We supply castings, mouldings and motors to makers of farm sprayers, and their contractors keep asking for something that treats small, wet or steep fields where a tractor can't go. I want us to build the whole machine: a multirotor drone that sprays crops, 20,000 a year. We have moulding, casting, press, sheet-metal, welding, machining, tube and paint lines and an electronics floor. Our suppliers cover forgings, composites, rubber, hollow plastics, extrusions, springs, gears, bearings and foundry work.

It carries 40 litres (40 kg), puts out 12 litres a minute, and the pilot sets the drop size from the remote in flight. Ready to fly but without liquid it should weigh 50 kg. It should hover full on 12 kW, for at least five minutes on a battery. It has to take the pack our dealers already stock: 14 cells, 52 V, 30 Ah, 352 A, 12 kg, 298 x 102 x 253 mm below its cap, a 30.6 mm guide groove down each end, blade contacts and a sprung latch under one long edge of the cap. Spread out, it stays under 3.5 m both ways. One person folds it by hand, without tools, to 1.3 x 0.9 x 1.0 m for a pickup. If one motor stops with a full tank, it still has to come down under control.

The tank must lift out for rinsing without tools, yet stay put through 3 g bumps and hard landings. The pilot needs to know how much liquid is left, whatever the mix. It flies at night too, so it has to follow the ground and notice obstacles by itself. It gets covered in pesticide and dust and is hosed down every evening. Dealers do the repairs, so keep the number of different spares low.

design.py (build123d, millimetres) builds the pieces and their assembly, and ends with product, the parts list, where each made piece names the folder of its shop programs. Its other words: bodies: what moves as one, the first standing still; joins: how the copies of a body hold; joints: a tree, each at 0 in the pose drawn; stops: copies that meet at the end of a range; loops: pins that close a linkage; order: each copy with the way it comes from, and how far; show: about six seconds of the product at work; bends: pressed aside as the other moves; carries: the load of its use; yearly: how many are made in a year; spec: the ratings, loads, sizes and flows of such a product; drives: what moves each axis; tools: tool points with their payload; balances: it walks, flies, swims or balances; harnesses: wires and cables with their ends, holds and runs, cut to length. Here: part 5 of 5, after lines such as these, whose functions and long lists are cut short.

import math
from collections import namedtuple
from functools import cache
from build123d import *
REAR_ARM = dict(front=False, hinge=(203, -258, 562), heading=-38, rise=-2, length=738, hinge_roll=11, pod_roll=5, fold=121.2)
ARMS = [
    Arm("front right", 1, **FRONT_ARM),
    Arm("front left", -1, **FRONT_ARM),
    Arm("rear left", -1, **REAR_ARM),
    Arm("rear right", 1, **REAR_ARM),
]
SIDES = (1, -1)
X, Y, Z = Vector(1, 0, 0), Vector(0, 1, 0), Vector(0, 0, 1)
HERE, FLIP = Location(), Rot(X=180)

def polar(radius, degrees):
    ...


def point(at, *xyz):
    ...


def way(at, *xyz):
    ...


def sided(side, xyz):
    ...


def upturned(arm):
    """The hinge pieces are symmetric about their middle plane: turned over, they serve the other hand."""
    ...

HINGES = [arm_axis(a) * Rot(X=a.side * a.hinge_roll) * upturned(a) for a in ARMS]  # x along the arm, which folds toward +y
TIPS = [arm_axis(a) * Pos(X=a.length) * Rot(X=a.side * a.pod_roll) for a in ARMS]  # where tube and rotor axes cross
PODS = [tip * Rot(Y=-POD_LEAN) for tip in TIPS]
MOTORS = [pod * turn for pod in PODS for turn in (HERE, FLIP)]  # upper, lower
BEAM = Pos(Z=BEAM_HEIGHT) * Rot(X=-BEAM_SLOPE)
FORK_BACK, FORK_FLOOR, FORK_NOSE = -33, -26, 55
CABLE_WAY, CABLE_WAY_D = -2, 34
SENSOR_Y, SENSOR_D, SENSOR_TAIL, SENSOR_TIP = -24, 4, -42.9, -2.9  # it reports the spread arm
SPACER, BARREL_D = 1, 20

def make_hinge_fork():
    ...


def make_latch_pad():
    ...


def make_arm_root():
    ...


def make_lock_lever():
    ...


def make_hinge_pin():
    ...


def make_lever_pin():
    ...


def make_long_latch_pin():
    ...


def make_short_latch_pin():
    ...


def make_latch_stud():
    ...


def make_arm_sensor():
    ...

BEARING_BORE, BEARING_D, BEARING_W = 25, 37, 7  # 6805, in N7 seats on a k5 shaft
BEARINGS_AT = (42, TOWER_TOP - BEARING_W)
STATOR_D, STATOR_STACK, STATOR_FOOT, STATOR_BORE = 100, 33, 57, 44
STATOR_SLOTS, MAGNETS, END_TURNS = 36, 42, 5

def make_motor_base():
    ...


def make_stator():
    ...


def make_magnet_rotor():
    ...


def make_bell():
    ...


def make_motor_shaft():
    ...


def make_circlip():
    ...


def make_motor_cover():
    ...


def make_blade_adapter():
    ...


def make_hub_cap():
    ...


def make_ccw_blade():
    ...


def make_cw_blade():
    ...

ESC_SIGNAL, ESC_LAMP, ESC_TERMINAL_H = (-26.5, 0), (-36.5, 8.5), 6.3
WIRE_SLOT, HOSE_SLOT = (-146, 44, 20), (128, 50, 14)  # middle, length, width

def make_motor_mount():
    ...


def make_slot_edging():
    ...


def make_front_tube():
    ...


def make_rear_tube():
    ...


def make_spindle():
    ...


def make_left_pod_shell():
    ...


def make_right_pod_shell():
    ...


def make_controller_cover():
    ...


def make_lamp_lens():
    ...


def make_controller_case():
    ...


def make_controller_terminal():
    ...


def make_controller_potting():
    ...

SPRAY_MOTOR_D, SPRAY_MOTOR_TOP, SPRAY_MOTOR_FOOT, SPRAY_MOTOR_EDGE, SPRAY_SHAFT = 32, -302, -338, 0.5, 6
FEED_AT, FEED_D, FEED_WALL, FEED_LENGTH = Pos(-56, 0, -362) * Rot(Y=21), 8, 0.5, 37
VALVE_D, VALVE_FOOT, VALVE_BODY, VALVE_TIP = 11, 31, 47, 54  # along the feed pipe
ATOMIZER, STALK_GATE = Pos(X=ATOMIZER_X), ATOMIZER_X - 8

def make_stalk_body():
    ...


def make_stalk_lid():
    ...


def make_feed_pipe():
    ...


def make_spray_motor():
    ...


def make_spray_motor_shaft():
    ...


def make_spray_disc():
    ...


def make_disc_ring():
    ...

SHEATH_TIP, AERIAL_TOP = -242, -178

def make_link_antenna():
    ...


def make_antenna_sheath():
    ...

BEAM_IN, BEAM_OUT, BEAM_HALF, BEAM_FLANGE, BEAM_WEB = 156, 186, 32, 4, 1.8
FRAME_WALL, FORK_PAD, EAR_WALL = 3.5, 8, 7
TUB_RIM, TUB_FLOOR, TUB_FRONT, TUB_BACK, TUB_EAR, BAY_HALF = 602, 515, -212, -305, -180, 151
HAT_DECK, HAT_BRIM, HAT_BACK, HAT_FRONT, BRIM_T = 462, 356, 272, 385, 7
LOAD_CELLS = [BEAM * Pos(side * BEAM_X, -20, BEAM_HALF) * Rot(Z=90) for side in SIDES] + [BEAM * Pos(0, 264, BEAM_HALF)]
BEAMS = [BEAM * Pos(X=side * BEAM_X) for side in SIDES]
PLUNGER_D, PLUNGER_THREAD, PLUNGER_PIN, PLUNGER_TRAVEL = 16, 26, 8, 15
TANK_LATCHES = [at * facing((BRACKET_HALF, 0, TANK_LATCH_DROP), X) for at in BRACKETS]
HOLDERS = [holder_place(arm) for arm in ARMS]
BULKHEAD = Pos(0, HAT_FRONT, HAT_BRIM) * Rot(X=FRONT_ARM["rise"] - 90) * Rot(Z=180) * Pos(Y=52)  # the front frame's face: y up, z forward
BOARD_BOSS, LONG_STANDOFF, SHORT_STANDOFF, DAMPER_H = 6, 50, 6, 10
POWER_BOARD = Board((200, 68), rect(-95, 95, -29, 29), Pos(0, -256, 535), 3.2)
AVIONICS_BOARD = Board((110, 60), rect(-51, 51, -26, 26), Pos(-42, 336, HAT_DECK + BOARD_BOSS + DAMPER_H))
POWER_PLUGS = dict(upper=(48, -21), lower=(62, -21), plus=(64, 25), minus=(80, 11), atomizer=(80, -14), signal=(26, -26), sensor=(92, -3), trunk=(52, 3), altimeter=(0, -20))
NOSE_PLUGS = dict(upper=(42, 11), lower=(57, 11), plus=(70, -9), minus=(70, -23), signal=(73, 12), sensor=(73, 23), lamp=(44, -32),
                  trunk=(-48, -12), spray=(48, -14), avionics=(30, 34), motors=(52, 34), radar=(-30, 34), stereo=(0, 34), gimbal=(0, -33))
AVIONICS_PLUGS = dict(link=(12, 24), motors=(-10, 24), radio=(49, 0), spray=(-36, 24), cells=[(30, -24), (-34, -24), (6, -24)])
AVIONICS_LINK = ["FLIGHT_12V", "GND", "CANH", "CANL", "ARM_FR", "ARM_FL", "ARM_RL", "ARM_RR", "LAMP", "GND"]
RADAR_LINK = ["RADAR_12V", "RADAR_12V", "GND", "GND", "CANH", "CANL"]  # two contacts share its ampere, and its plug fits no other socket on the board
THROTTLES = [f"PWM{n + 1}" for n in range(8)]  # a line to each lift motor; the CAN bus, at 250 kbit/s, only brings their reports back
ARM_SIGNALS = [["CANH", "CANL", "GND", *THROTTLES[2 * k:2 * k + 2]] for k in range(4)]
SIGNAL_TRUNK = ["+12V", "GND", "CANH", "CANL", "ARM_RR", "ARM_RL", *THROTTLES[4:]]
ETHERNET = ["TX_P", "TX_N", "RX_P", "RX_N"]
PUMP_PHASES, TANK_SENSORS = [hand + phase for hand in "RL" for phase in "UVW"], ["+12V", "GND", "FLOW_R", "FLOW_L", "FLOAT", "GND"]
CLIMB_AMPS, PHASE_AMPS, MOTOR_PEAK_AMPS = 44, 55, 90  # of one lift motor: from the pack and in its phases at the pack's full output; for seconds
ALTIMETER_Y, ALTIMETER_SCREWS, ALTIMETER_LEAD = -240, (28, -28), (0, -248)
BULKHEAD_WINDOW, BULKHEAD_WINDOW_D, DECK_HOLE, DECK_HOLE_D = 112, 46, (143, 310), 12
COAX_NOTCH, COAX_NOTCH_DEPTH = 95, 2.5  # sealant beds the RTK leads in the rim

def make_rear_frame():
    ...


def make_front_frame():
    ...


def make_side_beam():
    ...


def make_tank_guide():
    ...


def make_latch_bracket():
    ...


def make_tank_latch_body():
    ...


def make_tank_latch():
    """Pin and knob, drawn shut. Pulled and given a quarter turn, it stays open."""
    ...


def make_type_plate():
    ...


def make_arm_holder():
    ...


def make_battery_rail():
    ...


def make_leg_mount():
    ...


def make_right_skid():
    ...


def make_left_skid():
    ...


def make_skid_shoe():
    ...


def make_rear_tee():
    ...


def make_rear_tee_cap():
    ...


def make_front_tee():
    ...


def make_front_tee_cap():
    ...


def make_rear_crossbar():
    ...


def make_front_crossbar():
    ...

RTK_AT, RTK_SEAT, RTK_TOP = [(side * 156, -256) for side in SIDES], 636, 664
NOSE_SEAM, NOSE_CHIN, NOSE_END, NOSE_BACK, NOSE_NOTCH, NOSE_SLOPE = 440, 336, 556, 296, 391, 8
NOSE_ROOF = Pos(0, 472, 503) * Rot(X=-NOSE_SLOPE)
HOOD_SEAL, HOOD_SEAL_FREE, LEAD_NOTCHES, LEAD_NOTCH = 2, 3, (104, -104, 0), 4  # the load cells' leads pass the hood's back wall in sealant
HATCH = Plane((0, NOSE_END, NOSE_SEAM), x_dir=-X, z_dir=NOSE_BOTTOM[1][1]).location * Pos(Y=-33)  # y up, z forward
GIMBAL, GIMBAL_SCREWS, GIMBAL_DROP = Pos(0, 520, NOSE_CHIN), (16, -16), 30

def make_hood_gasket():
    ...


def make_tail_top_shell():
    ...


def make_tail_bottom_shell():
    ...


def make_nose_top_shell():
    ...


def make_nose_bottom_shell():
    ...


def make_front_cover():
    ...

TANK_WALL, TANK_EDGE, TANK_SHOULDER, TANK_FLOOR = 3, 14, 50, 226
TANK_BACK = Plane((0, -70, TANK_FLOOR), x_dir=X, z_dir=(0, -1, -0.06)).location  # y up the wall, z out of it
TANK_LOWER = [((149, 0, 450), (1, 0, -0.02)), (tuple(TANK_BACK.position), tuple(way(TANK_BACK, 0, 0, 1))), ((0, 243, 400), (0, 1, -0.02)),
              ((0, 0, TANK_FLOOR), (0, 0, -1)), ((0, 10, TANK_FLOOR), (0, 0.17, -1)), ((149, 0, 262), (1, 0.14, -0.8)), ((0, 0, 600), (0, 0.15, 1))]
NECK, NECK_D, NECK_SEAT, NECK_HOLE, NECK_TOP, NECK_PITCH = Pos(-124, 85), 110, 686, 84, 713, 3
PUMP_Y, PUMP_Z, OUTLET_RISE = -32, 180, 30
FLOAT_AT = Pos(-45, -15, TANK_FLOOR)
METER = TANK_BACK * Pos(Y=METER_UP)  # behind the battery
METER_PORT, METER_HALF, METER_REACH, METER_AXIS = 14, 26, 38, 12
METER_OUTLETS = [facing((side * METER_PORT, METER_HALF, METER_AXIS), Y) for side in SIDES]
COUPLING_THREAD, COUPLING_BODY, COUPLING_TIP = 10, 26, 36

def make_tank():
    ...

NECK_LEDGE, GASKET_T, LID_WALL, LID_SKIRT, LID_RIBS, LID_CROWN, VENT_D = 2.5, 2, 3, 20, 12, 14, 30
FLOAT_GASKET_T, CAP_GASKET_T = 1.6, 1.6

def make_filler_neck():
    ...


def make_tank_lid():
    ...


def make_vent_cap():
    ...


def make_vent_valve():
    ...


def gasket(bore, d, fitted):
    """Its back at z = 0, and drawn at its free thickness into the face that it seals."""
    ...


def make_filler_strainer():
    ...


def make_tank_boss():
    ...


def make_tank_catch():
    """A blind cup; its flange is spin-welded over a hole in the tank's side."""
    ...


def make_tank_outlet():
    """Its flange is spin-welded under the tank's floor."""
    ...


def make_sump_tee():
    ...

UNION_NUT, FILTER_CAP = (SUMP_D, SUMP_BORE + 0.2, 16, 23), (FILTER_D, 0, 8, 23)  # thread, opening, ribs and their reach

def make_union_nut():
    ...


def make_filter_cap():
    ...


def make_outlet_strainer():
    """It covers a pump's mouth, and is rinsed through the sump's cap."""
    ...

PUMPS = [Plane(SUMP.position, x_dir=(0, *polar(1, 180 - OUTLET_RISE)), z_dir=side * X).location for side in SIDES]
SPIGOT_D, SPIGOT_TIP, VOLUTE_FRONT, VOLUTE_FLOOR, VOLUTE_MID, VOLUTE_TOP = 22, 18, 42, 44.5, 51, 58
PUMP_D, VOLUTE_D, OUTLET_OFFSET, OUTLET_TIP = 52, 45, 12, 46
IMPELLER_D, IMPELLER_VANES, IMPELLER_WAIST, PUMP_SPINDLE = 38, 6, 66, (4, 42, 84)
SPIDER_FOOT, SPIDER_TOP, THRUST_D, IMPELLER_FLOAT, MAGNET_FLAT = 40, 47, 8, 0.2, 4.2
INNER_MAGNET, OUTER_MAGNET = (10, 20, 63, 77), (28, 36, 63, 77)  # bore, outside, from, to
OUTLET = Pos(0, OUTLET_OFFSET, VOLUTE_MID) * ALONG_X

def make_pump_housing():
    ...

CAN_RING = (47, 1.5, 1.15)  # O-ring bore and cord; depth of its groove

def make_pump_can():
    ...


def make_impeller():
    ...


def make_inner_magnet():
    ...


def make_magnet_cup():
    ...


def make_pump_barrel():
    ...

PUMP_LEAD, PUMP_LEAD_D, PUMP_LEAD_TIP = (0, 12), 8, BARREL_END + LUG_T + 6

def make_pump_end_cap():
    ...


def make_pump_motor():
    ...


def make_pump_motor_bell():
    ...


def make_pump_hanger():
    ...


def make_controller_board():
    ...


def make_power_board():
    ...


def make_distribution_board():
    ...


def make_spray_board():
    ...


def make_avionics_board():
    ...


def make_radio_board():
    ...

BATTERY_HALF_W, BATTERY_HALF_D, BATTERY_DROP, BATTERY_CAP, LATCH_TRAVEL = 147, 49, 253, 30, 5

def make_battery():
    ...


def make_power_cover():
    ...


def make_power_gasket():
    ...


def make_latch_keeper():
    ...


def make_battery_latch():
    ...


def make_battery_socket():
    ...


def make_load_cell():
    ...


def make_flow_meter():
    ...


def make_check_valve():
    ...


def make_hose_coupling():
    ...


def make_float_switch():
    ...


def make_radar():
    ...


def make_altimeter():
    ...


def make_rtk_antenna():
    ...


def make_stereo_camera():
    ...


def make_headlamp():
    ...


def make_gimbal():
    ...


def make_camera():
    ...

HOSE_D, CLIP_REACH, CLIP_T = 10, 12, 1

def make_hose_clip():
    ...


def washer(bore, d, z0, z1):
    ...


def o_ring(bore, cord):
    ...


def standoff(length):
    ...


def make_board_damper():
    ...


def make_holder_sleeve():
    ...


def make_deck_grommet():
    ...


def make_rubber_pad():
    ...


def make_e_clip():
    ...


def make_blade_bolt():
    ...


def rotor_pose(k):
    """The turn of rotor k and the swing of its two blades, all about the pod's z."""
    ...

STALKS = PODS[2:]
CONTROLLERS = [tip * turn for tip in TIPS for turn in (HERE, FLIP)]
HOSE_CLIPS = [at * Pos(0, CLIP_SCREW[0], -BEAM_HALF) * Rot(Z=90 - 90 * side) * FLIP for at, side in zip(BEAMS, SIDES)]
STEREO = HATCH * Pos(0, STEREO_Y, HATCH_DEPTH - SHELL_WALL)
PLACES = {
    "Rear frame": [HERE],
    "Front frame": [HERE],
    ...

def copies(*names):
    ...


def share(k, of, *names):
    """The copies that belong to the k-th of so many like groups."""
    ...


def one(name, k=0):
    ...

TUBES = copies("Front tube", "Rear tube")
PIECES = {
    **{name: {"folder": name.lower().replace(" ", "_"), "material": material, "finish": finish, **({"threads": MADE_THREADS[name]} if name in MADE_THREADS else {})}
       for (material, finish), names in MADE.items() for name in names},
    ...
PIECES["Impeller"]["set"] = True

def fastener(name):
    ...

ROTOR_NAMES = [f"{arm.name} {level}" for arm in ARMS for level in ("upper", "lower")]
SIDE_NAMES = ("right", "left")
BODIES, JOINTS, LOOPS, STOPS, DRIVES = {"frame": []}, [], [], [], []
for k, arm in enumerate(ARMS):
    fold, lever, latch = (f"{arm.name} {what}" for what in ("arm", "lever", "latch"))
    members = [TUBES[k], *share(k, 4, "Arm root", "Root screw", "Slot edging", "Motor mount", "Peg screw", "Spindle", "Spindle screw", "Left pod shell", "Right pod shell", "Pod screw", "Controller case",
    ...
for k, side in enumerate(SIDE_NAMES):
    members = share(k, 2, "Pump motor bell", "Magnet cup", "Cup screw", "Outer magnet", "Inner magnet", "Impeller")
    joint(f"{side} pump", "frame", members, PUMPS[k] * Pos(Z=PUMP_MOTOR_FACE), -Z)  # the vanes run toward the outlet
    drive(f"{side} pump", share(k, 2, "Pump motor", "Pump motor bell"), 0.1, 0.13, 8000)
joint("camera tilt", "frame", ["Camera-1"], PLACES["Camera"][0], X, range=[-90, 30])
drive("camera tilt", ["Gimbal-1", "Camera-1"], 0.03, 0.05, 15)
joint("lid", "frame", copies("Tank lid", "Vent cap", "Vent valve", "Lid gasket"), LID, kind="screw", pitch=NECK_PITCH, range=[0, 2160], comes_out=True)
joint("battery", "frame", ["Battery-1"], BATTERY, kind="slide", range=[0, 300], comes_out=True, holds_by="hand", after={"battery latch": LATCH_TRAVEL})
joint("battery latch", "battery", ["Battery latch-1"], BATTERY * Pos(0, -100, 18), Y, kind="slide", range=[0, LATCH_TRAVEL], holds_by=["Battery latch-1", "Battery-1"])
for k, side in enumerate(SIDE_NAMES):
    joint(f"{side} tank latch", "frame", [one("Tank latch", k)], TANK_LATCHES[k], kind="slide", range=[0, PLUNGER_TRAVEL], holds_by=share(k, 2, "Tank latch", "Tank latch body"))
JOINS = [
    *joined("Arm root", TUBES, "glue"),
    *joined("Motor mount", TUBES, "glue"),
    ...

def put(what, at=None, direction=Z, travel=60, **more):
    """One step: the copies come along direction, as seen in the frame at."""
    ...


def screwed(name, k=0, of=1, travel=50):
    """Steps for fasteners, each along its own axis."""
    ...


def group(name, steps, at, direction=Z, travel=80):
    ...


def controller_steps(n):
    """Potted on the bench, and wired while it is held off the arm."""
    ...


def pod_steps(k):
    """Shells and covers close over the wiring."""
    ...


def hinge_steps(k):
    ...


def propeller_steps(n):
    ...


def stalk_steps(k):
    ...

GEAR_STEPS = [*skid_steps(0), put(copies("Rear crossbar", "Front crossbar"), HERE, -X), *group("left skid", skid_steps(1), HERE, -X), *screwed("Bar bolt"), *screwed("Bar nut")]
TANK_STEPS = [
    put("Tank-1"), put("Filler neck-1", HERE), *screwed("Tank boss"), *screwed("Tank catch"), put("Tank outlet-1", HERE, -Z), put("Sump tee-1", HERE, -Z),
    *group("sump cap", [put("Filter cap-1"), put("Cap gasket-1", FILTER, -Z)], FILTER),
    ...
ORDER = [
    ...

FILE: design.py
    *screwed("Tank guide"), *screwed("Guide screw"), *screwed("Type plate"), *screwed("Plate screw"),
    *screwed("Latch bracket"), *screwed("Bracket screw"),
    *[put(one(name, k), at, X, 100) for k, at in enumerate(HINGES) for name in ("Hinge fork", "Arm sensor", "Latch pad")], *screwed("Fork screw", travel=110),
    *screwed("Battery rail"), *screwed("Rail bolt"), *screwed("Rail nut"),
    put(copies("Holder sleeve"), HERE, X), *[put(one("Arm holder", k), at, X) for k, at in enumerate(HOLDERS)],
    *screwed("Holder bolt", travel=70), *screwed("Holder nut"),
    *[put(pad, at, -Z, 10) for pad, at in zip(copies("Holder pad"), PLACES["Holder pad"])],
    *screwed("Load cell"), *screwed("Cell screw"),
    put("Tail bottom shell-1", HERE, -Z, 110), *screwed("Belly screw"),
    *group("landing gear", GEAR_STEPS, HERE, -Z), *screwed("Leg screw"),
    put("Altimeter-1", HERE, -Z), *screwed("Altimeter screw", travel=110),
    *group("power board", [put("Power board-1"), put("Battery socket-1", HERE)], HERE), *screwed("Board screw", 0, 5, 80), *screwed("Socket screw", travel=80),
    *screwed("Short standoff"), *screwed("Spray board"), *screwed("Board screw", 1, 5),
    *screwed("Long standoff"), *screwed("Distribution board"), *screwed("Board screw", 2, 5),
    *screwed("Board damper"), *screwed("Avionics board"), *screwed("Board screw", 3, 5), *screwed("Radio board"), *screwed("Board screw", 4, 5),
    *[step for k in range(4) for step in hinge_steps(k)],
    *[step for k in (0, 1) for step in stalk_steps(k)],
    *group("tank", TANK_STEPS, HERE, Z, 560),
    *[put(share(k, 2, "Tank latch body", "Tank latch"), at) for k, at in enumerate(TANK_LATCHES)],
    *[step for n in range(8) for step in controller_steps(n)],
    *[step for k in range(4) for step in pod_steps(k)],
    *[put(one("Stalk lid", k), at, -Y) for k, at in enumerate(STALKS)], *screwed("Stalk screw"),
    *[put(one(name, k), PODS[k], -Z, 110) for k in (0, 1) for name in ("Link antenna", "Antenna sheath")], *screwed("Sheath screw"),
    *group("power cover", [put("Power cover-1"), put("Power gasket-1", HERE, -Z)], HERE), *screwed("Power cover screw"), put("Latch keeper-1", HERE), *screwed("Keeper screw"),
    *group("tail top", [put("Tail top shell-1"), *screwed("RTK antenna"), *screwed("Antenna nut")], HERE),
    *screwed("Tail screw", travel=100),
    *group("chin", [put("Nose bottom shell-1"), put(["Gimbal-1", "Camera-1"], HERE, -Z), *screwed("Gimbal screw", travel=120)], HERE, -Z, 60), *screwed("Chin screw"),
    *group("hood", [put("Nose top shell-1"), *screwed("Radar"), *screwed("Radar screw", travel=80)], HERE), *screwed("Hood screw", travel=80),
    *group("front cover", [put("Front cover-1"), put(copies("Headlamp", "Stereo camera"), HATCH, -Z), *screwed("Stereo screw")], HATCH), *screwed("Front cover screw"),
    put("Filler strainer-1", HERE, Z, 90),
    *group("lid", [put("Tank lid-1"), put("Vent cap-1", HERE), put(["Vent valve-1", "Lid gasket-1"], HERE, -Z)], HERE),
    put("Battery-1", HERE, Z, 340), put("Battery latch-1", path=[[0, LATCH_TRAVEL, 0], [0, 0, 340]]),  # it comes down pushed in, and springs out
    *[step for n in range(8) for step in propeller_steps(n)], *screwed("Hub cap"),
]

# ---------------------------------------------------------------- wiring and hoses
#
# Rails:  VBAT  52.2 V (58.8 full), battery through its own switch and fuse to the power board: 232 A in a loaded hover, 352 A at the
#               pack's full output, for which the whole path is sized. The trunks take 91 A a side to the distribution board.
#               Fused branches: pumps 7 A, each atomizer 3 A, each converter 1 A.
#         12 V  four converters of 1 A on the distribution board, each with its own current limit: avionics and radio; radar; lamps;
#               cameras, altimeter and arm switches. The spray board's converter stands in for the first through a diode.
#               Each controller makes its own 12 V; every board makes its own 3.3 V, the avionics board 5 V too.
# Loads:  8 lift motors   a controller board each (29 A in hover, 44 A in a climb, 90 A for seconds): arm harness, screened
#                         throttle cable, then three phase leads on ring terminals
#         2 atomizers     driver in the motor, on the CAN bus: a lead each from the power board
#         2 pumps, flow meter and float switch   spray board, through the tank's plug
#         gimbal, stereo camera, radar (distribution board) and altimeter (power board): 12 V and CAN, a lead each;
#                         both cameras send their video to the radio board by Ethernet
#         3 load cells    avionics board, a lead each.  4 arm switches and 2 lamps: avionics board, through the hub boards
#         4 antennas      radio board, by coax.  The battery's switch cuts every drive; the radio link stops them too.

FREE = "free length"
CUT_LENGTHS = {  # free lengths, in the order of each harness's runs
    "front right arm": [86, 86, 86, 86, 155, 120, 175, 650], "front right throttles": [255, 680, 80, 80], "front right antenna": [175, 1040],
    "front right switch": [205], "front left arm": [86, 86, 86, 86, 155, 120, 175, 650], "front left throttles": [255, 680, 80, 80],
    "front left antenna": [300, 1040], "front left switch": [200], "rear left arm": [86, 86, 86, 86, 110, 83, 80, 620],
    "rear left throttles": [195, 675, 80, 80], "rear left atomizer": [95, 1210], "rear left switch": [95], "rear right arm": [86, 86, 86, 86, 110, 83, 72, 620],
    "rear right throttles": [195, 675, 80, 80], "rear right atomizer": [95, 1210], "rear right switch": [90], "right trunk": [325, 215, 305, 215, 300],
    "right RTK coax": [160, 815], "right load cell": [85, 135, 125, 190], "right headlamp": [200], "right pump hose": [200], "right spray hose": [250, 1210],
    "left trunk": [345, 205, 315, 205, 315], "left RTK coax": [160, 920], "left load cell": [85, 135, 125, 105], "left headlamp": [200],
    "left pump hose": [180], "left spray hose": [250, 1210], "signal trunk": [945], "front load cell": [20, 125], "avionics link": [160],
    "throttle link": [160], "radio link": [60], "spray link": [130], "altimeter": [110], "radar": [100], "stereo camera": [205], "gimbal": [110],
    "gimbal video": [305], "stereo video": [280], "spray supply": [140], "tank lead": [250, 55, 55, 65], "tank": [140, 170, 135, 110, 125, 215, 105, 140, 125],
}
POWER, NOSE, SPRAY, AVIONICS, RADIO = copies("Power board", "Distribution board", "Spray board", "Avionics board", "Radio board")
BUS = SIGNAL_TRUNK[:4]
COLOURS = {"GND": "black", "CANH": "yellow", "CANL": "green", **dict.fromkeys(("VBAT", "+12V", "+5V", "FLIGHT_12V", "SPARE_12V>+12V", "RADAR_12V", "LAMP_12V"), "red")}
HARNESSES = []


def harness(name, after, ends, runs, holds=None, **conductors):
    lengths = iter(CUT_LENGTHS.get(name, ()))

    def cut(run):
        if isinstance(run, dict):
            return {**run, "via": cut(run["via"])}
        return [next(lengths, 0) if stop is FREE else stop for stop in run]

    HARNESSES.append({"name": name, "after": after, "ends": ends, "holds": holds or {}, "runs": [cut(run) for run in runs], **conductors})


def run(start, *stops):
    """From one end or hold to the next, by way of points."""
    via = [start]
    for stop in stops:
        via += [FREE] * isinstance(via[-1], str) + [stop]
    return via


def plug(board, ref, **more):
    return {"board": board, "ref": ref, "keyed": "label", **more}


def lead(copy, at, spot, out, by="lead", **more):
    return {"on": copy, "by": by, "at": point(at, *spot), "out": way(at, *out), **more}


def lug(n, pin, out):
    """A JIS R8-4 ring lug on one of controller n's five terminals."""
    at, k = CONTROLLERS[n], 5 * n + pin - 1
    return {**lead(one("Controller terminal", k), PLACES["Controller terminal"][k], (0, 0, ESC_TERMINAL_H), Z, "ring M4", mm2=10, row=way(at, *-Y)), "out": way(at, *out)}


def taped(copy, at, spot, along):
    return {"by": "tape", "on": copy, "at": point(at, *spot), "along": way(at, *along)}


def sealed(copy, spot, along):
    """A lead bedded in sealant."""
    return {"by": "glue", "on": copy, "at": spot, "along": along}


def through(at, *xyz):
    return [point(at, *spot) for spot in xyz]


def on_side(side, *xyz):
    return [sided(side, spot) for spot in xyz]


def in_nose(side, *xyz):
    return through(BULKHEAD, *on_side(-side, *xyz))


def hand(side, unit):
    """The reference of a connector that a board has once for each side."""
    return f"J{1 if side > 0 else 2}{unit}"


def screened(nets, first, second, amps):
    cores = [[net, str(pin), str(pin), COLOURS.get(net, "white"), amps] for pin, net in enumerate(nets, 1)]
    return {"kind": f"{len(nets)}x0.08 screened robot cable", "d": 1.8 + 0.2 * len(nets), "from": first, "to": second, "cores": cores}


def signal_lead(name, after, first, second, nets, stops, holds=None, amps=0.3, jacket=False, awg=26, **style):
    if jacket:
        conductors = {"cables": [screened(nets, "a", "b", amps)]}
    else:
        conductors = {"wires": [[net, f"a.{k + 1}", f"b.{k + 1}", f"AWG{awg} {COLOURS.get(net, 'white')} silicone", amps] for k, net in enumerate(nets)]}
    harness(name, after, {"a": first, "b": second}, [{"via": run("a", *stops, "b"), **style}], holds, **conductors)


def coax(first, second):
    return {"kind": "coax", "d": 1.4, "from": first, "to": second}


def to_radio(side, y):
    """From inside the front frame, through the deck, to a coax socket."""
    rise = on_side(side, (*DECK_HOLE, HAT_DECK - 14), (*DECK_HOLE, HAT_DECK + 6))
    return rise + ([(122, 300, 481), (98, y - 18, 476)] if side > 0 else [(-118, 302, 480), (-60, 301, 474), (0, 301, 474), (22, y - 17, 476)])


def hood_notch(k):
    return sealed("Hood gasket-1", (LEAD_NOTCHES[k], NOSE_BACK + 2, HAT_DECK + HOOD_SEAL_FREE + 1.4), Y)


def along_arm(k, height, wave):
    """Through the hinge and out along the tube, in waves that the fold draws straight."""
    slack = [(x, wave * (-1) ** n, height) for n, x in enumerate(range(60, ARMS[k].length - 240, 75))]
    return through(HINGES[k], (-8, 8, height / 2), *slack)


def glued_at_hinge(k, y, z):
    """Sealant in the frame's cable way takes the fold's pull off the plugs; z is upward."""
    spot = (FORK_BACK - FORK_PAD / 2, CABLE_WAY + y, z * way(upturned(ARMS[k]), *Z).Z)
    return {"hinge": sealed(("Rear frame-1", "Front frame-1")[ARMS[k].front], point(HINGES[k], *spot), way(HINGES[k], *X))}


def down_spindle(k):
    height = 15 * way(upturned(ARMS[k]), *Z).Z
    off_wall = [] if ARMS[k].front else through(HINGES[k], (-48, -12, height), (-37, -2, height * 0.7))
    return ["hinge", *off_wall, *along_arm(k, height, 10), *through(TIPS[k], (-160, 0, 17), (-60, 6, 17), (-20, 5, 16)), *through(PODS[k], *[(-2.5, 4, z) for z in (-4, -40, -75, -110, -170)])]

def arm_harness(k):
    arm, tip, hub_board = ARMS[k], TIPS[k], NOSE if ARMS[k].front else POWER
    s, ends, runs, wires = arm.side, {}, [], []
    for n, level in enumerate(("upper", "lower")):
        at, ends[level] = CONTROLLERS[2 * k + n], plug(hub_board, hand(s, n))
        for pin, (net, up) in enumerate(zip(("VBAT", "GND"), SIDES), 1):
            ends[f"{level}_{net}"] = lug(2 * k + n, pin, (-0.7, -0.7, -0.15 * up))
            runs.append(run("tip", *through(at, (-172, 5, up * 4), (-148, 17, up * 5)), f"{level}_{net}"))
            wires.append([net, f"{level}.{3 - pin}", f"{level}_{net}.1", f"8 mm2 {COLOURS[net]} silicone", CLIMB_AMPS])
    holds = {"tip": {"at": point(tip, -205, 0, 4), "along": way(tip, *X)}, **glued_at_hinge(k, 9.4, 0)}
    if arm.front:
        holds["hub"] = {"at": in_nose(s, (112, 6, 62))[0], "along": way(BULKHEAD, *-Z)}
        runs += [run("upper", *in_nose(s, (48, 11, 112), (78, 10, 128), (108, 7, 104)), "hub"), run("lower", *in_nose(s, (63, 11, 104), (84, 10, 114), (106, 7, 96)), "hub")]
        entry = [*in_nose(s, (112, 6, 0)), sided(s, (130, 335, 414))]
    else:
        holds["hub"] = {"at": sided(s, (120, -250, 572)), "along": sided(s, (0.9, 0.4, -0.15))}
        runs += [run("upper", *on_side(s, (56, -277, 592), (78, -271, 596), (100, -260, 582)), "hub"), run("lower", *on_side(s, (70, -276, 586), (86, -268, 586)), "hub")]
        entry = on_side(s, (144, -233, 567), (164, -219, 565))
    runs.append(run("hub", *entry, "hinge", *along_arm(k, 0, 13), "tip"))
    harness(f"{arm.name} arm", "@tank", ends, runs, holds, wires=wires)


def throttle_harness(k):
    """Two throttle lines and the CAN pair under one screen, which ends on the ground core."""
    arm, tip, nets = ARMS[k], TIPS[k], ARM_SIGNALS[k]
    s, low = arm.side, -15 * way(upturned(arm), *Z).Z
    ends = {"hub": plug(NOSE if arm.front else POWER, hand(s, 4)), "jacket": {"by": "strip", "at": point(tip, -165, 0, -14), "along": way(tip, *X), "body": f"{arm.name} arm"},
            **{f"esc{n + 1}": plug(one("Controller board", 2 * k + n), "J6") for n in (0, 1)}}
    entry = [*in_nose(s, (78, 8, 82), (100, -2, 80), (104, -6, 0)), sided(s, (132, 326, 402))] if arm.front else on_side(s, (32, -276, 566), (64, -250, 568), (125, -224, 552), (158, -222, 549))
    runs = [run("hub", *entry, "hinge", *along_arm(k, low if arm.front else -low / 2, 14), "jacket"),
            *[run("jacket", *through(tip, (-140, 0, -10), (-130, side * 8, 0), (-137, side * 24, 0)), f"esc{n + 1}") for n, side in enumerate(SIDES)]]
    links = [(net, f"{a}.{pin}", f"{b}.{pin}") for a, b in (("jacket", "esc1"), ("esc1", "esc2")) for pin, net in enumerate(nets[:3], 1)]
    links += [(f"{net}>PWM", f"jacket.{3 + n}", f"esc{n}.4") for n, net in enumerate(nets[3:], 1)]
    harness(f"{arm.name} throttles", "@tank", ends, runs, glued_at_hinge(k, 0, -15.4), cables=[screened(nets, "hub", "jacket", 0.05)],
            wires=[[*link, f"0.08 mm2 {COLOURS.get(link[0], 'white')}", 0.05] for link in links])


for k, arm in enumerate(ARMS):
    s = arm.side
    arm_harness(k)
    throttle_harness(k)
    if arm.front:
        ends = {"a": plug(RADIO, hand(s, 1), exit=-Y), "b": lead(one("Link antenna", k), PODS[k], (0, 0, AERIAL_TOP), Z)}
        stops = [*to_radio(s, 350)[::-1], *on_side(s, (140, 306, 437), (156, 319, 432)), *down_spindle(k)]
        harness(f"{arm.name} antenna", one("Link antenna", k), ends, [run("a", *stops, "b")], glued_at_hinge(k, 0, 16.1), cables=[coax("a", "b")])
    else:
        on_wall = taped("Rear frame-1", HINGES[k], (FORK_BACK - FORK_PAD - 2, -36, 16 * way(upturned(arm), *Z).Z), Y)
        down_stalk = through(PODS[k], (-9, 2, -232), (-36, 0, -278), (-50, 0, -297), (-57, 0, -293))
        signal_lead(f"{arm.name} atomizer", "@tank", plug(POWER, hand(s, 6)), lead(one("Spray motor", k - 2), PODS[k] * ATOMIZER, (7, 0, SPRAY_MOTOR_TOP), Z),
                    [f"SPRAY_{'R' if s > 0 else 'L'}", *BUS[1:]], [*on_side(s, (84, -276, 564), (112, -282, 577)), *down_spindle(k), *down_stalk],
                    {"hinge": on_wall}, 2.3, awg=22, cover="twisted")
    to_board = [*on_side(s, (128, 345, 422)), *in_nose(s, (108, 17, 0), (100, 22, 66), (84, 23, 82))] if arm.front else on_side(s, (128, -262, 556), (106, -261, 564))
    signal_lead(f"{arm.name} switch", "@tank", lead(one("Arm sensor", k), HINGES[k], (SENSOR_TAIL, SENSOR_Y, 0), -X), plug(NOSE if arm.front else POWER, hand(s, 5), fitted_in_place=True),
                [*BUS[:2], AVIONICS_LINK[4 + k]], [point(HINGES[k], SENSOR_TAIL - 10, SENSOR_Y, 0), *to_board], amps=0.02)
PHASE_LEADS = {  # bearing on the stator, free length, way
    "U": (88, 90, [(-8, 36, 26), (-36, 32, 25)]), "V": (134, 88, [(-34, 40, 20), (-38, 45, 2), (-52, 41, -2)]), "W": (143, 96, [(-40, 31, 26), (-43, 38, -4), (-52, 37, -17)]),
}
for n, name in enumerate(ROTOR_NAMES):
    for pin, (phase, (bearing, length, via)) in enumerate(PHASE_LEADS.items(), 3):
        ends = {"a": lead(one("Stator", n), MOTORS[n], (*polar(43, bearing), STATOR_FOOT - END_TURNS), -Z), "b": lug(n, pin, (1, -0.3, 0))}
        harness(f"{name} motor {phase}", "@tank", ends, [["a", length, *through(CONTROLLERS[n], *via), "b"]], wires=[[phase, "a.1", "b.1", "8 mm2 black silicone", PHASE_AMPS]])
for k, s in enumerate(SIDES):
    name, beam, rear = SIDE_NAMES[k], BEAMS[k], 3 - k
    ends, runs, wires = {}, [{"via": run("aft", point(beam, 0, 60, -4), "fore"), "cover": "tape"}], []
    for unit_number, net, colour, key, x in ((2, "VBAT", "red", "plus", -4.5), (3, "GND", "black", "minus", 4.5)):
        y, up, tail, nose = POWER_BOARD.at.position.Y + POWER_PLUGS[key][1], NOSE_PLUGS[key][1], f"tail_{key}", f"nose_{key}"
        ends |= {end: plug(board, hand(s, unit_number), by="ring M5", out=s * X) for end, board in ((tail, POWER), (nose, NOSE))}
        runs += [run(tail, *on_side(s, (115, y, 545), (150 + x, -230 - x, 538), (168 + x, -206, 532)), point(beam, s * x, -160, -7), "aft"),
                 run("fore", point(beam, s * x, 262, -2), *on_side(s, (170 + x, 288, 419), (150 + x, 312 + x, 392), (118 + x, 352, 392)),
                     *in_nose(s, (112 + x, -15, 0), (111 + x, up, 32), (98, up, 57)), nose)]
        wires.append([net, f"{tail}.1", f"{nose}.1", f"AWG6 {colour} silicone", 2 * CLIMB_AMPS + 3])
    harness(f"{name} trunk", RADIO, ends, runs, {spot: {"at": point(beam, 0, y, -4), "along": way(beam, *Y)} for spot, y in (("aft", -110), ("fore", 205))}, wires=wires)
    down_beam = [*on_side(s, (104, -282, 597), (144, -230, 580), (173, -204, 545)), *through(beam, (s * 6, -160, 4), (s * 6, 260, 12)), sided(s, (166, 292, 432))]
    ends = {"a": lead(one("RTK antenna", k), Pos(*RTK_AT[k]), (0, 0, RTK_SEAT - 8), -Z, "SMA", exit=-s * X), "b": plug(RADIO, hand(s, 0), exit=-Y)}
    over_cover = on_side(s, (120, -258, 616), (82, -285, 612), (74, -314, 608), (86, -324, 603))
    harness(f"{name} RTK coax", RADIO, ends, [run("a", *over_cover, "rim", *down_beam, *to_radio(s, 322), "b")],
            {"rim": sealed("Rear frame-1", (s * COAX_NOTCH, TUB_BACK + FRAME_WALL / 2, TUB_RIM - COAX_NOTCH_DEPTH + 0.9), Y)}, cables=[coax("a", "b")])
    holds = {f"tape{n}": taped(one("Side beam", k), beam, (-s * 10, y, BEAM_HALF + 1.4), Y) for n, y in enumerate((70, 200), 1)}
    holds["notch"] = hood_notch(k)
    x = point(AVIONICS_BOARD.at, *AVIONICS_PLUGS["cells"][k], 0).X
    signal_lead(f"{name} load cell", RADIO, lead(one("Load cell", k), LOAD_CELLS[k], (11.5, 0, 11), X), plug(AVIONICS, f"J{4 + k}"), ["+5V", "GND", f"CELL{k + 1}"],
                ["tape1", "tape2", *on_side(s, (151, 240, 466), (112, 276, 466)), "notch", *on_side(s, (106, 322, 474), (104, 330, 496)), (x + s * 14, 316, 506)], holds, 0.02, jacket=True)
    signal_lead(f"{name} headlamp", "@hood", lead(one("Headlamp", 1 - k), PLACES["Headlamp"][1 - k], (0, 0, -16), -Z), plug(NOSE, hand(s, 6)), ["LAMP_12V", "LAMP_LOW"],
                on_side(s, (62, 545, 382), (95, 515, 352), (70, 480, 350), (46, 458, 378)))
    hose = {"cables": [{"kind": "PU hose 10x8", "d": HOSE_D, "from": "a", "to": "b"}]}
    ports = [lead("Flow meter-1", METER, (s * METER_PORT, -METER_REACH, METER_AXIS), -Y, "fitting"),
             lead(one("Hose coupling", k), METER * METER_OUTLETS[k], (0, 0, COUPLING_TIP), Z, "fitting")]
    harness(f"{name} pump hose", "@tank", {"a": lead(one("Pump housing", k), PUMPS[k] * OUTLET, (0, 0, OUTLET_TIP), Z, "fitting"), "b": ports[0]},
            [run("a", *on_side(s, (46, -104 - 6 * s, 250 - 8 * s), (22, -92, 296)), "b")], **hose)
    clip = {"clip": {"by": one("Hose clip", k), "at": point(HOSE_CLIPS[k], CLIP_REACH, 0, HOSE_D / 2 + CLIP_T), "along": way(BEAM, *-Y)}}
    slot = HOSE_SLOT[0] - REAR_ARM["length"]
    way_out = [*on_side(s, (24, -97, 496), (62, -95, 504), (122, -92, 482), (168, -100, 480)), "clip", *on_side(s, (205, -205, 500), (245, -280, 508)),
               *through(TIPS[rear], (slot, 0, -24), (slot + 60, 0, -15), (-200, 0, -16), (-110, 0, -4), (-45, 0, 14)),
               *through(PODS[rear], (-12, 0, 6), (0, -2, -25), (1, -2, -185), (1, 0, -232), (-24, 0, -286))]
    harness(f"{name} spray hose", "@tank", {"a": ports[1], "b": lead(one("Check valve", rear - 2), PODS[rear] * FEED_AT, (0, 0, VALVE_TIP), Z, "fitting")},
            [run("a", *way_out, "b")], clip, **hose)

signal_lead("signal trunk", RADIO, plug(POWER, "J2"), plug(NOSE, "J2"), SIGNAL_TRUNK,
            [(58, -250, 562), (100, -234, 560), (148, -226, 550), (168, -204, 541), *through(BEAMS[0], (-3, -160, 3), (-6, -90, 7), (-6, 140, 7), (-3, 260, 8)), (164, 292, 426),
             (136, 316, 408), *in_nose(1, (100, -2, -20), (98, -2, 30), (86, -4, 76), (58, -10, 80))], amps=0.5, cover="braid")
signal_lead("front load cell", RADIO, {**lead("Load cell-3", LOAD_CELLS[2], (0, 11.5, 12), Y), "out": Y}, plug(AVIONICS, "J6"), ["+5V", "GND", "CELL3"],
            ["notch", (8, 314, 468), (16.5, 324, 480), (8, 324, 500), (-22, 315, 506)], {"notch": hood_notch(2)}, 0.02, jacket=True)
for name, first, second, nets, x in (("avionics link", "J1", "J4", AVIONICS_LINK, -30), ("throttle link", "J7", "J8", [*THROTTLES, "GND"], -52)):
    signal_lead(name, RADIO, plug(AVIONICS, first), plug(NOSE, second), nets, [(x, 368, 502), (x, 410, 496), (x, 450, 478), (x, 452, 456)], amps=0.5)
signal_lead("radio link", RADIO, plug(AVIONICS, "J2"), plug(RADIO, "J1"), [*BUS[:2], "RADIOH>CANH", "RADIOL>CANL"], [(8, 336, 498), (16, 336, 505), (25, 336, 496)])
signal_lead("spray link", RADIO, plug(AVIONICS, "J3"), plug(SPRAY, "J2"), ["SPARE_12V>+12V", *BUS[1:]], [(-76, 366, 499), (-68, 392, 486), (-56, 406, 444)], amps=0.7)
signal_lead("altimeter", RADIO, lead("Altimeter-1", HERE, (*ALTIMETER_LEAD, TUB_FLOOR), Z), plug(POWER, "J3"), BUS, [(0, -258, 527), (0, -288, 527), (0, -295, 542), (0, -286, 560)])
signal_lead("radar", "@hood", lead("Radar-1", NOSE_ROOF, (0, 0, 0), -Z), plug(NOSE, "J5"), RADAR_LINK, [(4, 474, 476), (22, 468, 452)], amps=0.5)
signal_lead("stereo camera", "@hood", lead("Stereo camera-1", STEREO, (0, 0, -18), -Z), plug(NOSE, "J6"), BUS, [(0, 545, 425), (0, 515, 385), (0, 485, 400), (0, 460, 444)],
            cover="twisted")
signal_lead("gimbal", "@chin", lead("Gimbal-1", GIMBAL, (0, -2, 0), Z, row=X), plug(NOSE, "J7"), BUS, [(0, 512, 362), (0, 470, 382)])
signal_lead("gimbal video", "@chin", lead("Gimbal-1", GIMBAL, (0, 2.5, 0), Z), plug(RADIO, "J12"), [*[f"{net}1" for net in ETHERNET], "GND"],
            [(14, 520, 380), (60, 490, 450), (80, 440, 484), (84, 380, 497)], amps=0.05, jacket=True)
signal_lead("stereo video", "@chin", lead("Stereo camera-1", STEREO, (-16, 0, -18), -Z), plug(RADIO, "J22"), [*[f"{net}2" for net in ETHERNET], "GND"],
            [(18, 545, 428), (30, 510, 410), (40, 480, 450), (38, 440, 484), (36, 380, 497)], amps=0.05, jacket=True)
harness("spray supply", RADIO, {"a": plug(NOSE, "J3"), "b": plug(SPRAY, "J1")}, [run("a", *in_nose(-1, (46, -22, 90), (32, -48, 74), (32, -48, 46), (44, -26, 42)), "b")],
        wires=[["GND", "a.1", "b.1", "AWG18 black silicone", 5], ["PUMPS>VBAT", "a.2", "b.2", "AWG18 red silicone", 5]])


def under_tank(x, y):
    """A tape on the tank's sloping floor."""
    (_, y0, z0), (_, rise, _) = TANK_LOWER[4]
    return taped("Tank-1", HERE, (x, y, z0 + rise * (y - y0) - 4), (0, 1, rise))


def tank_wires(pumps, sensors):
    """From the twelve pins of the tank's plug to the pins named."""
    kinds = [("AWG22 black silicone", 2.3)] * len(pumps) + [(f"AWG26 {COLOURS.get(net, 'white')} silicone", 0.1) for net in TANK_SENSORS]
    return [[net, f"plug.{pin}", end, *kind] for pin, (net, end, kind) in enumerate(zip(PUMP_PHASES + TANK_SENSORS, pumps + sensors, kinds), 1)]


# With its latches open, and this sealed plug and the two hose couplings undone, the tank lifts out with its pumps.
TANK_PLUG = {"by": "M17 12", "at": (0, 256, 312)}
PUMP_PINS = [f"{name}.{pin}" for name in SIDE_NAMES for pin in (1, 2, 3)]
harness("tank lead", RADIO, {"plug": {**TANK_PLUG, "out": X, "mates": "tank.plug"}, "right": plug(SPRAY, "J10"), "left": plug(SPRAY, "J20"), "sensors": plug(SPRAY, "J4")},
        [{"via": run("plug", (76, 252, 322), (70, 249, 342), (62, 278, 348), (84, 330, 380), *in_nose(1, (98, -10, -8)), "fork"), "cover": "braid"},
         *[run("fork", *in_nose(1, (62, up, 38)), name) for name, up in (("right", -3), ("left", -15), ("sensors", 9))]],
        {"fork": {"at": in_nose(1, (86, -6, 32))[0], "along": way(BULKHEAD, 0.8, 0, 0.6)}}, wires=tank_wires(PUMP_PINS, [f"sensors.{pin}" for pin in range(1, 7)]))
harness("tank", "@tank",
        {"plug": {**TANK_PLUG, "out": -X, "mates": "tank lead.plug", "fitted_in_place": True},
         "meter": lead("Flow meter-1", METER, (28, -METER_HALF, 5), -Y), "float": lead("Float switch-1", FLOAT_AT, (0, 0, -8), -Z),
         **{name: lead(one("Pump motor", k), PUMPS[k], (PUMP_LEAD_D / 2, PUMP_LEAD[1], PUMP_LEAD_TIP - 2), X, row=way(PUMPS[k], *Y)) for k, name in enumerate(SIDE_NAMES)}},
        [*[{"via": run(name, *on_side(s, (154, -58, 204), (148, -42, 221), (122, -8, 219)), f"{name} edge", (s * 30 - 20, 22, 221), "join"), "cover": "braid"} for name, s in zip(SIDE_NAMES, SIDES)],
         {"via": run("meter", "back", (32, -72, 226), (34, -45, 219), (22, 4, 219), (-28, 40, 224), "join"), "cover": "braid"}, run("float", (-45, -6, 204), (-42, 30, 216), "join"),
         {"via": run("join", "floor", (-82, 242, 270), (-84, 254, 298), "plug"), "cover": "braid"}],
        {"join": under_tank(-40, 70), "floor": under_tank(-70, 195), "back": taped("Tank-1", TANK_BACK, (30, 30, 1.5), -Y),
         **{f"{name} edge": taped("Tank-1", HERE, (s * 96, 0, TANK_FLOOR - 2), -s * X) for name, s in zip(SIDE_NAMES, SIDES)}},
        wires=tank_wires(PUMP_PINS, [*[f"meter.{pin}" for pin in range(1, 5)], "float.1", "float.2"]))


def placed(name, piece):
    return [at * piece for at in PLACES[name]]


if __name__ == "__main__":
    assembly = Compound(children=[
        *placed("Rear frame", make_rear_frame()),  # Rear frame
        *placed("Front frame", make_front_frame()),  # Front frame
        *placed("Side beam", make_side_beam()),  # Side beam
        *placed("Hose clip", make_hose_clip()),  # Hose clip
        *placed("Clip screw", fastener("Clip screw")),  # Clip screw
        *placed("Beam screw", fastener("Beam screw")),  # Beam screw
        *placed("Battery rail", make_battery_rail()),  # Battery rail
        *placed("Rail bolt", fastener("Rail bolt")),  # Rail bolt
        *placed("Rail nut", fastener("Rail nut")),  # Rail nut
        *placed("Deck grommet", make_deck_grommet()),  # Deck grommet
        *placed("Arm holder", make_arm_holder()),  # Arm holder
        *placed("Holder pad", make_rubber_pad()),  # Holder pad
        *placed("Holder sleeve", make_holder_sleeve()),  # Holder sleeve
        *placed("Holder bolt", fastener("Holder bolt")),  # Holder bolt
        *placed("Holder nut", fastener("Holder nut")),  # Holder nut
        *placed("Tank guide", make_tank_guide()),  # Tank guide
        *placed("Guide screw", fastener("Guide screw")),  # Guide screw
        *placed("Latch bracket", make_latch_bracket()),  # Latch bracket
        *placed("Bracket screw", fastener("Bracket screw")),  # Bracket screw
        *placed("Tank latch body", make_tank_latch_body()),  # Tank latch body
        *placed("Tank latch", make_tank_latch()),  # Tank latch
        *placed("Type plate", make_type_plate()),  # Type plate
        *placed("Plate screw", fastener("Plate screw")),  # Plate screw
        *placed("Load cell", make_load_cell()),  # Load cell
        *placed("Cell screw", fastener("Cell screw")),  # Cell screw
        *placed("Right skid", make_right_skid()),  # Right skid
        *placed("Left skid", make_left_skid()),  # Left skid
        *placed("Skid shoe", make_skid_shoe()),  # Skid shoe
        *placed("Leg mount", make_leg_mount()),  # Leg mount
        *placed("Leg screw", fastener("Leg screw")),  # Leg screw
        *placed("Leg bolt", fastener("Leg bolt")),  # Leg bolt
        *placed("Leg nut", fastener("Leg nut")),  # Leg nut
        *placed("Rear tee", make_rear_tee()),  # Rear tee
        *placed("Rear tee cap", make_rear_tee_cap()),  # Rear tee cap
        *placed("Front tee", make_front_tee()),  # Front tee
        *placed("Front tee cap", make_front_tee_cap()),  # Front tee cap
        *placed("Rear crossbar", make_rear_crossbar()),  # Rear crossbar
        *placed("Front crossbar", make_front_crossbar()),  # Front crossbar
        *placed("Tee bolt", fastener("Tee bolt")),  # Tee bolt
        *placed("Tee nut", fastener("Tee nut")),  # Tee nut
        *placed("Bar bolt", fastener("Bar bolt")),  # Bar bolt
        *placed("Bar nut", fastener("Bar nut")),  # Bar nut
        *placed("Hinge fork", make_hinge_fork()),  # Hinge fork
        *placed("Fork screw", fastener("Fork screw")),  # Fork screw
        *placed("Arm sensor", make_arm_sensor()),  # Arm sensor
        *placed("Latch pad", make_latch_pad()),  # Latch pad
        *placed("Arm root", make_arm_root()),  # Arm root
        *placed("Root screw", fastener("Root screw")),  # Root screw
        *placed("Hinge spacer", washer(8.2, 16, 0, SPACER)),  # Hinge spacer
        *placed("Hinge pin", make_hinge_pin()),  # Hinge pin
        *placed("Hinge nut", fastener("Hinge nut")),  # Hinge nut
        *placed("Lock lever", make_lock_lever()),  # Lock lever
        *placed("Lever pin", make_lever_pin()),  # Lever pin
        *placed("Lever clip", make_e_clip()),  # Lever clip
        *placed("Long latch pin", make_long_latch_pin()),  # Long latch pin
        *placed("Short latch pin", make_short_latch_pin()),  # Short latch pin
        *placed("Latch stud", make_latch_stud()),  # Latch stud
        *placed("Front tube", make_front_tube()),  # Front tube
        *placed("Rear tube", make_rear_tube()),  # Rear tube
        *placed("Slot edging", make_slot_edging()),  # Slot edging
        *placed("Motor mount", make_motor_mount()),  # Motor mount
        *placed("Peg screw", fastener("Peg screw")),  # Peg screw
        *placed("Spindle", make_spindle()),  # Spindle
        *placed("Spindle screw", fastener("Spindle screw")),  # Spindle screw
        *placed("Left pod shell", make_left_pod_shell()),  # Left pod shell
        *placed("Right pod shell", make_right_pod_shell()),  # Right pod shell
        *placed("Pod screw", fastener("Pod screw")),  # Pod screw
        *placed("Controller case", make_controller_case()),  # Controller case
        *placed("Controller potting", make_controller_potting()),  # Controller potting
        *placed("Controller board", make_controller_board()),  # Controller board
        *placed("Controller terminal", make_controller_terminal()),  # Controller terminal
        *placed("Controller cover", make_controller_cover()),  # Controller cover
        *placed("Controller screw", fastener("Controller screw")),  # Controller screw
        *placed("Lamp lens", make_lamp_lens()),  # Lamp lens
        *placed("Motor base", make_motor_base()),  # Motor base
        *placed("Motor screw", fastener("Motor screw")),  # Motor screw
        *placed("Stator", make_stator()),  # Stator
        *placed("Bearing outer ring", washer(31, BEARING_D, 0, BEARING_W)),  # Bearing outer ring
        *placed("Bearing inner ring", washer(BEARING_BORE, 28.8, 0, BEARING_W)),  # Bearing inner ring
        *placed("Bearing spacer", washer(BEARING_BORE + 0.2, 28, BEARINGS_AT[0] + BEARING_W, BEARINGS_AT[1])),  # Bearing spacer
        *placed("Bell", make_bell()),  # Bell
        *placed("Magnet rotor", make_magnet_rotor()),  # Magnet rotor
        *placed("Motor shaft", make_motor_shaft()),  # Motor shaft
        *placed("Circlip", make_circlip()),  # Circlip
        *placed("Motor cover", make_motor_cover()),  # Motor cover
        *placed("Cover screw", fastener("Cover screw")),  # Cover screw
        *placed("Adapter dowel", fastener("Adapter dowel")),  # Adapter dowel
        *placed("Blade adapter", make_blade_adapter()),  # Blade adapter
        *placed("Adapter screw", fastener("Adapter screw")),  # Adapter screw
        *placed("Blade bolt", make_blade_bolt()),  # Blade bolt
        *placed("Blade washer", washer(8.2, 26, 0, SPACER)),  # Blade washer
        *placed("CCW blade", make_ccw_blade()),  # CCW blade
        *placed("CW blade", make_cw_blade()),  # CW blade
        *placed("Hub cap", make_hub_cap()),  # Hub cap
        *placed("Antenna sheath", make_antenna_sheath()),  # Antenna sheath
        *placed("Sheath screw", fastener("Sheath screw")),  # Sheath screw
        *placed("Link antenna", make_link_antenna()),  # Link antenna
        *placed("Stalk body", make_stalk_body()),  # Stalk body
        *placed("Stalk lid", make_stalk_lid()),  # Stalk lid
        *placed("Stalk screw", fastener("Stalk screw")),  # Stalk screw
        *placed("Feed pipe", make_feed_pipe()),  # Feed pipe
        *placed("Spray motor", make_spray_motor()),  # Spray motor
        *placed("Spray motor shaft", make_spray_motor_shaft()),  # Spray motor shaft
        *placed("Spray disc", make_spray_disc()),  # Spray disc
        *placed("Disc ring", make_disc_ring()),  # Disc ring
        *placed("Disc screw", fastener("Disc screw")),  # Disc screw
        *placed("Tank", make_tank()),  # Tank
        *placed("Filler neck", make_filler_neck()),  # Filler neck
        *placed("Filler strainer", make_filler_strainer()),  # Filler strainer
        *placed("Lid gasket", gasket(98, NECK_D - NECK_PITCH, GASKET_T)),  # Lid gasket
        *placed("Tank lid", make_tank_lid()),  # Tank lid
        *placed("Vent cap", make_vent_cap()),  # Vent cap
        *placed("Vent valve", make_vent_valve()),  # Vent valve
        *placed("Tank boss", make_tank_boss()),  # Tank boss
        *placed("Tank catch", make_tank_catch()),  # Tank catch
        *placed("Boss screw", fastener("Boss screw")),  # Boss screw
        *placed("Float switch", make_float_switch()),  # Float switch
        *placed("Float gasket", gasket(8, 16, FLOAT_GASKET_T)),  # Float gasket
        *placed("Float nut", fastener("Float nut")),  # Float nut
        *placed("Flow meter", make_flow_meter()),  # Flow meter
        *placed("Hose coupling", make_hose_coupling()),  # Hose coupling
        *placed("Check valve", make_check_valve()),  # Check valve
        *placed("Tank outlet", make_tank_outlet()),  # Tank outlet
        *placed("Sump tee", make_sump_tee()),  # Sump tee
        *placed("Outlet strainer", make_outlet_strainer()),  # Outlet strainer
        *placed("Cap gasket", gasket(18, FILTER_CAP[0], CAP_GASKET_T)),  # Cap gasket
        *placed("Filter cap", make_filter_cap()),  # Filter cap
        *placed("Union ring", o_ring(SPIGOT_D, 2.5)),  # Union ring
        *placed("Union nut", make_union_nut()),  # Union nut
        *placed("Pump housing", make_pump_housing()),  # Pump housing
        *placed("Pump can", make_pump_can()),  # Pump can
        *placed("Can ring", o_ring(*CAN_RING[:2])),  # Can ring
        *placed("Pump spindle", washer(0, *PUMP_SPINDLE)),  # Pump spindle
        *placed("Thrust washer", washer(4.2, THRUST_D, 0, SPACER)),  # Thrust washer
        *placed("Impeller", make_impeller()),  # Impeller
        *placed("Inner magnet", make_inner_magnet()),  # Inner magnet
        *placed("Outer magnet", washer(*OUTER_MAGNET)),  # Outer magnet
        *placed("Magnet cup", make_magnet_cup()),  # Magnet cup
        *placed("Cup screw", fastener("Cup screw")),  # Cup screw
        *placed("Pump motor", make_pump_motor()),  # Pump motor

        *placed("Pump motor bell", make_pump_motor_bell()),  # Pump motor bell
        *placed("Pump motor screw", fastener("Pump motor screw")),  # Pump motor screw
        *placed("Pump barrel", make_pump_barrel()),  # Pump barrel
        *placed("Pump screw", fastener("Pump screw")),  # Pump screw
        *placed("Pump end cap", make_pump_end_cap()),  # Pump end cap
        *placed("End cap screw", fastener("End cap screw")),  # End cap screw
        *placed("Pump hanger", make_pump_hanger()),  # Pump hanger
        *placed("Battery", make_battery()),  # Battery
        *placed("Battery latch", make_battery_latch()),  # Battery latch
        *placed("Battery socket", make_battery_socket()),  # Battery socket
        *placed("Socket screw", fastener("Socket screw")),  # Socket screw
        *placed("Power cover", make_power_cover()),  # Power cover
        *placed("Power gasket", make_power_gasket()),  # Power gasket
        *placed("Power cover screw", fastener("Power cover screw")),  # Power cover screw
        *placed("Latch keeper", make_latch_keeper()),  # Latch keeper
        *placed("Keeper screw", fastener("Keeper screw")),  # Keeper screw
        *placed("Power board", make_power_board()),  # Power board
        *placed("Spray board", make_spray_board()),  # Spray board
        *placed("Distribution board", make_distribution_board()),  # Distribution board
        *placed("Avionics board", make_avionics_board()),  # Avionics board
        *placed("Radio board", make_radio_board()),  # Radio board
        *placed("Board screw", fastener("Board screw")),  # Board screw
        *placed("Board damper", make_board_damper()),  # Board damper
        *placed("Short standoff", standoff(SHORT_STANDOFF)),  # Short standoff
        *placed("Long standoff", standoff(LONG_STANDOFF)),  # Long standoff
        *placed("Tail top shell", make_tail_top_shell()),  # Tail top shell
        *placed("Tail bottom shell", make_tail_bottom_shell()),  # Tail bottom shell
        *placed("Tail screw", fastener("Tail screw")),  # Tail screw
        *placed("Belly screw", fastener("Belly screw")),  # Belly screw
        *placed("RTK antenna", make_rtk_antenna()),  # RTK antenna
        *placed("Antenna nut", fastener("Antenna nut")),  # Antenna nut
        *placed("Altimeter", make_altimeter()),  # Altimeter
        *placed("Altimeter screw", fastener("Altimeter screw")),  # Altimeter screw
        *placed("Nose top shell", make_nose_top_shell()),  # Nose top shell
        *placed("Hood gasket", make_hood_gasket()),  # Hood gasket
        *placed("Nose bottom shell", make_nose_bottom_shell()),  # Nose bottom shell
        *placed("Hood screw", fastener("Hood screw")),  # Hood screw
        *placed("Chin screw", fastener("Chin screw")),  # Chin screw
        *placed("Front cover", make_front_cover()),  # Front cover
        *placed("Front cover screw", fastener("Front cover screw")),  # Front cover screw
        *placed("Headlamp", make_headlamp()),  # Headlamp
        *placed("Stereo camera", make_stereo_camera()),  # Stereo camera
        *placed("Stereo screw", fastener("Stereo screw")),  # Stereo screw
        *placed("Radar", make_radar()),  # Radar
        *placed("Radar screw", fastener("Radar screw")),  # Radar screw
        *placed("Gimbal", make_gimbal()),  # Gimbal
        *placed("Camera", make_camera()),  # Camera
        *placed("Gimbal screw", fastener("Gimbal screw")),  # Gimbal screw
    ])

FLOWS = [{"of": "water", "bar": 1.2, "in": [0, PUMP_Y, TANK_FLOOR - 5], "out": point(at * OUTLET, 0, 0, OUTLET_TIP - 2), "bore": 5} for at in PUMPS]
SPRAYING = {f"{name} rotor": 1080 for name in ROTOR_NAMES} | {f"{side} pump": 1080 for side in SIDE_NAMES} | {f"rear {side} atomizer": 1080 for side in SIDE_NAMES}
STRAIGHT = {f"{name} blade {b + 1}": -rotor_pose(n)[1][b] for n, name in enumerate(ROTOR_NAMES) for b in (0, 1)}
THRUSTS = [{"on": one("Motor mount", k), "newtons": 450, "way": way(PODS[k], *Z), "at": PODS[k].position} for k in (0, 3)]
TANK_UPLIFT = {"on": "Tank latch-1", "newtons": 650, "way": Z, "at": point(TANK_LATCHES[0], 0, 0, TANK_WALL - PLUNGER_THREAD - PLUNGER_TRAVEL)}  # the full tank, thrown up at 3 g

product = {
    "name": "Coaxial eight-rotor crop-spraying drone, 40 litres",
    "yearly": 20000,
    "pieces": PIECES,
    "bodies": BODIES,
    "joins": JOINS,
    "joints": JOINTS,
    "loops": LOOPS,
    "stops": STOPS,
    "bends": [[pad, TUBES[n // 2]] for n, pad in enumerate(copies("Holder pad"))] + [list(pair) for pair in zip(copies("Latch pad"), copies("Arm root"))],
    "drives": DRIVES,
    "tools": [{"on": "Tank-1", "at": [0, 80, 470], "payload_kg": 40}],
    "balances": True,
    "harnesses": HARNESSES,
    "order": ORDER,
    "carries": [{"on": ["Tank-1"], "newtons": 392}],
    "show": [{"move": STRAIGHT | {"camera tilt": -70}, "seconds": 1.5}, {"move": SPRAYING, "seconds": 4.5, "steady": True}],
    "spec": {"grams": 50000, "volts": 52.22, "watts": 12000, "flows": FLOWS, "loads": [*THRUSTS, TANK_UPLIFT]},
}
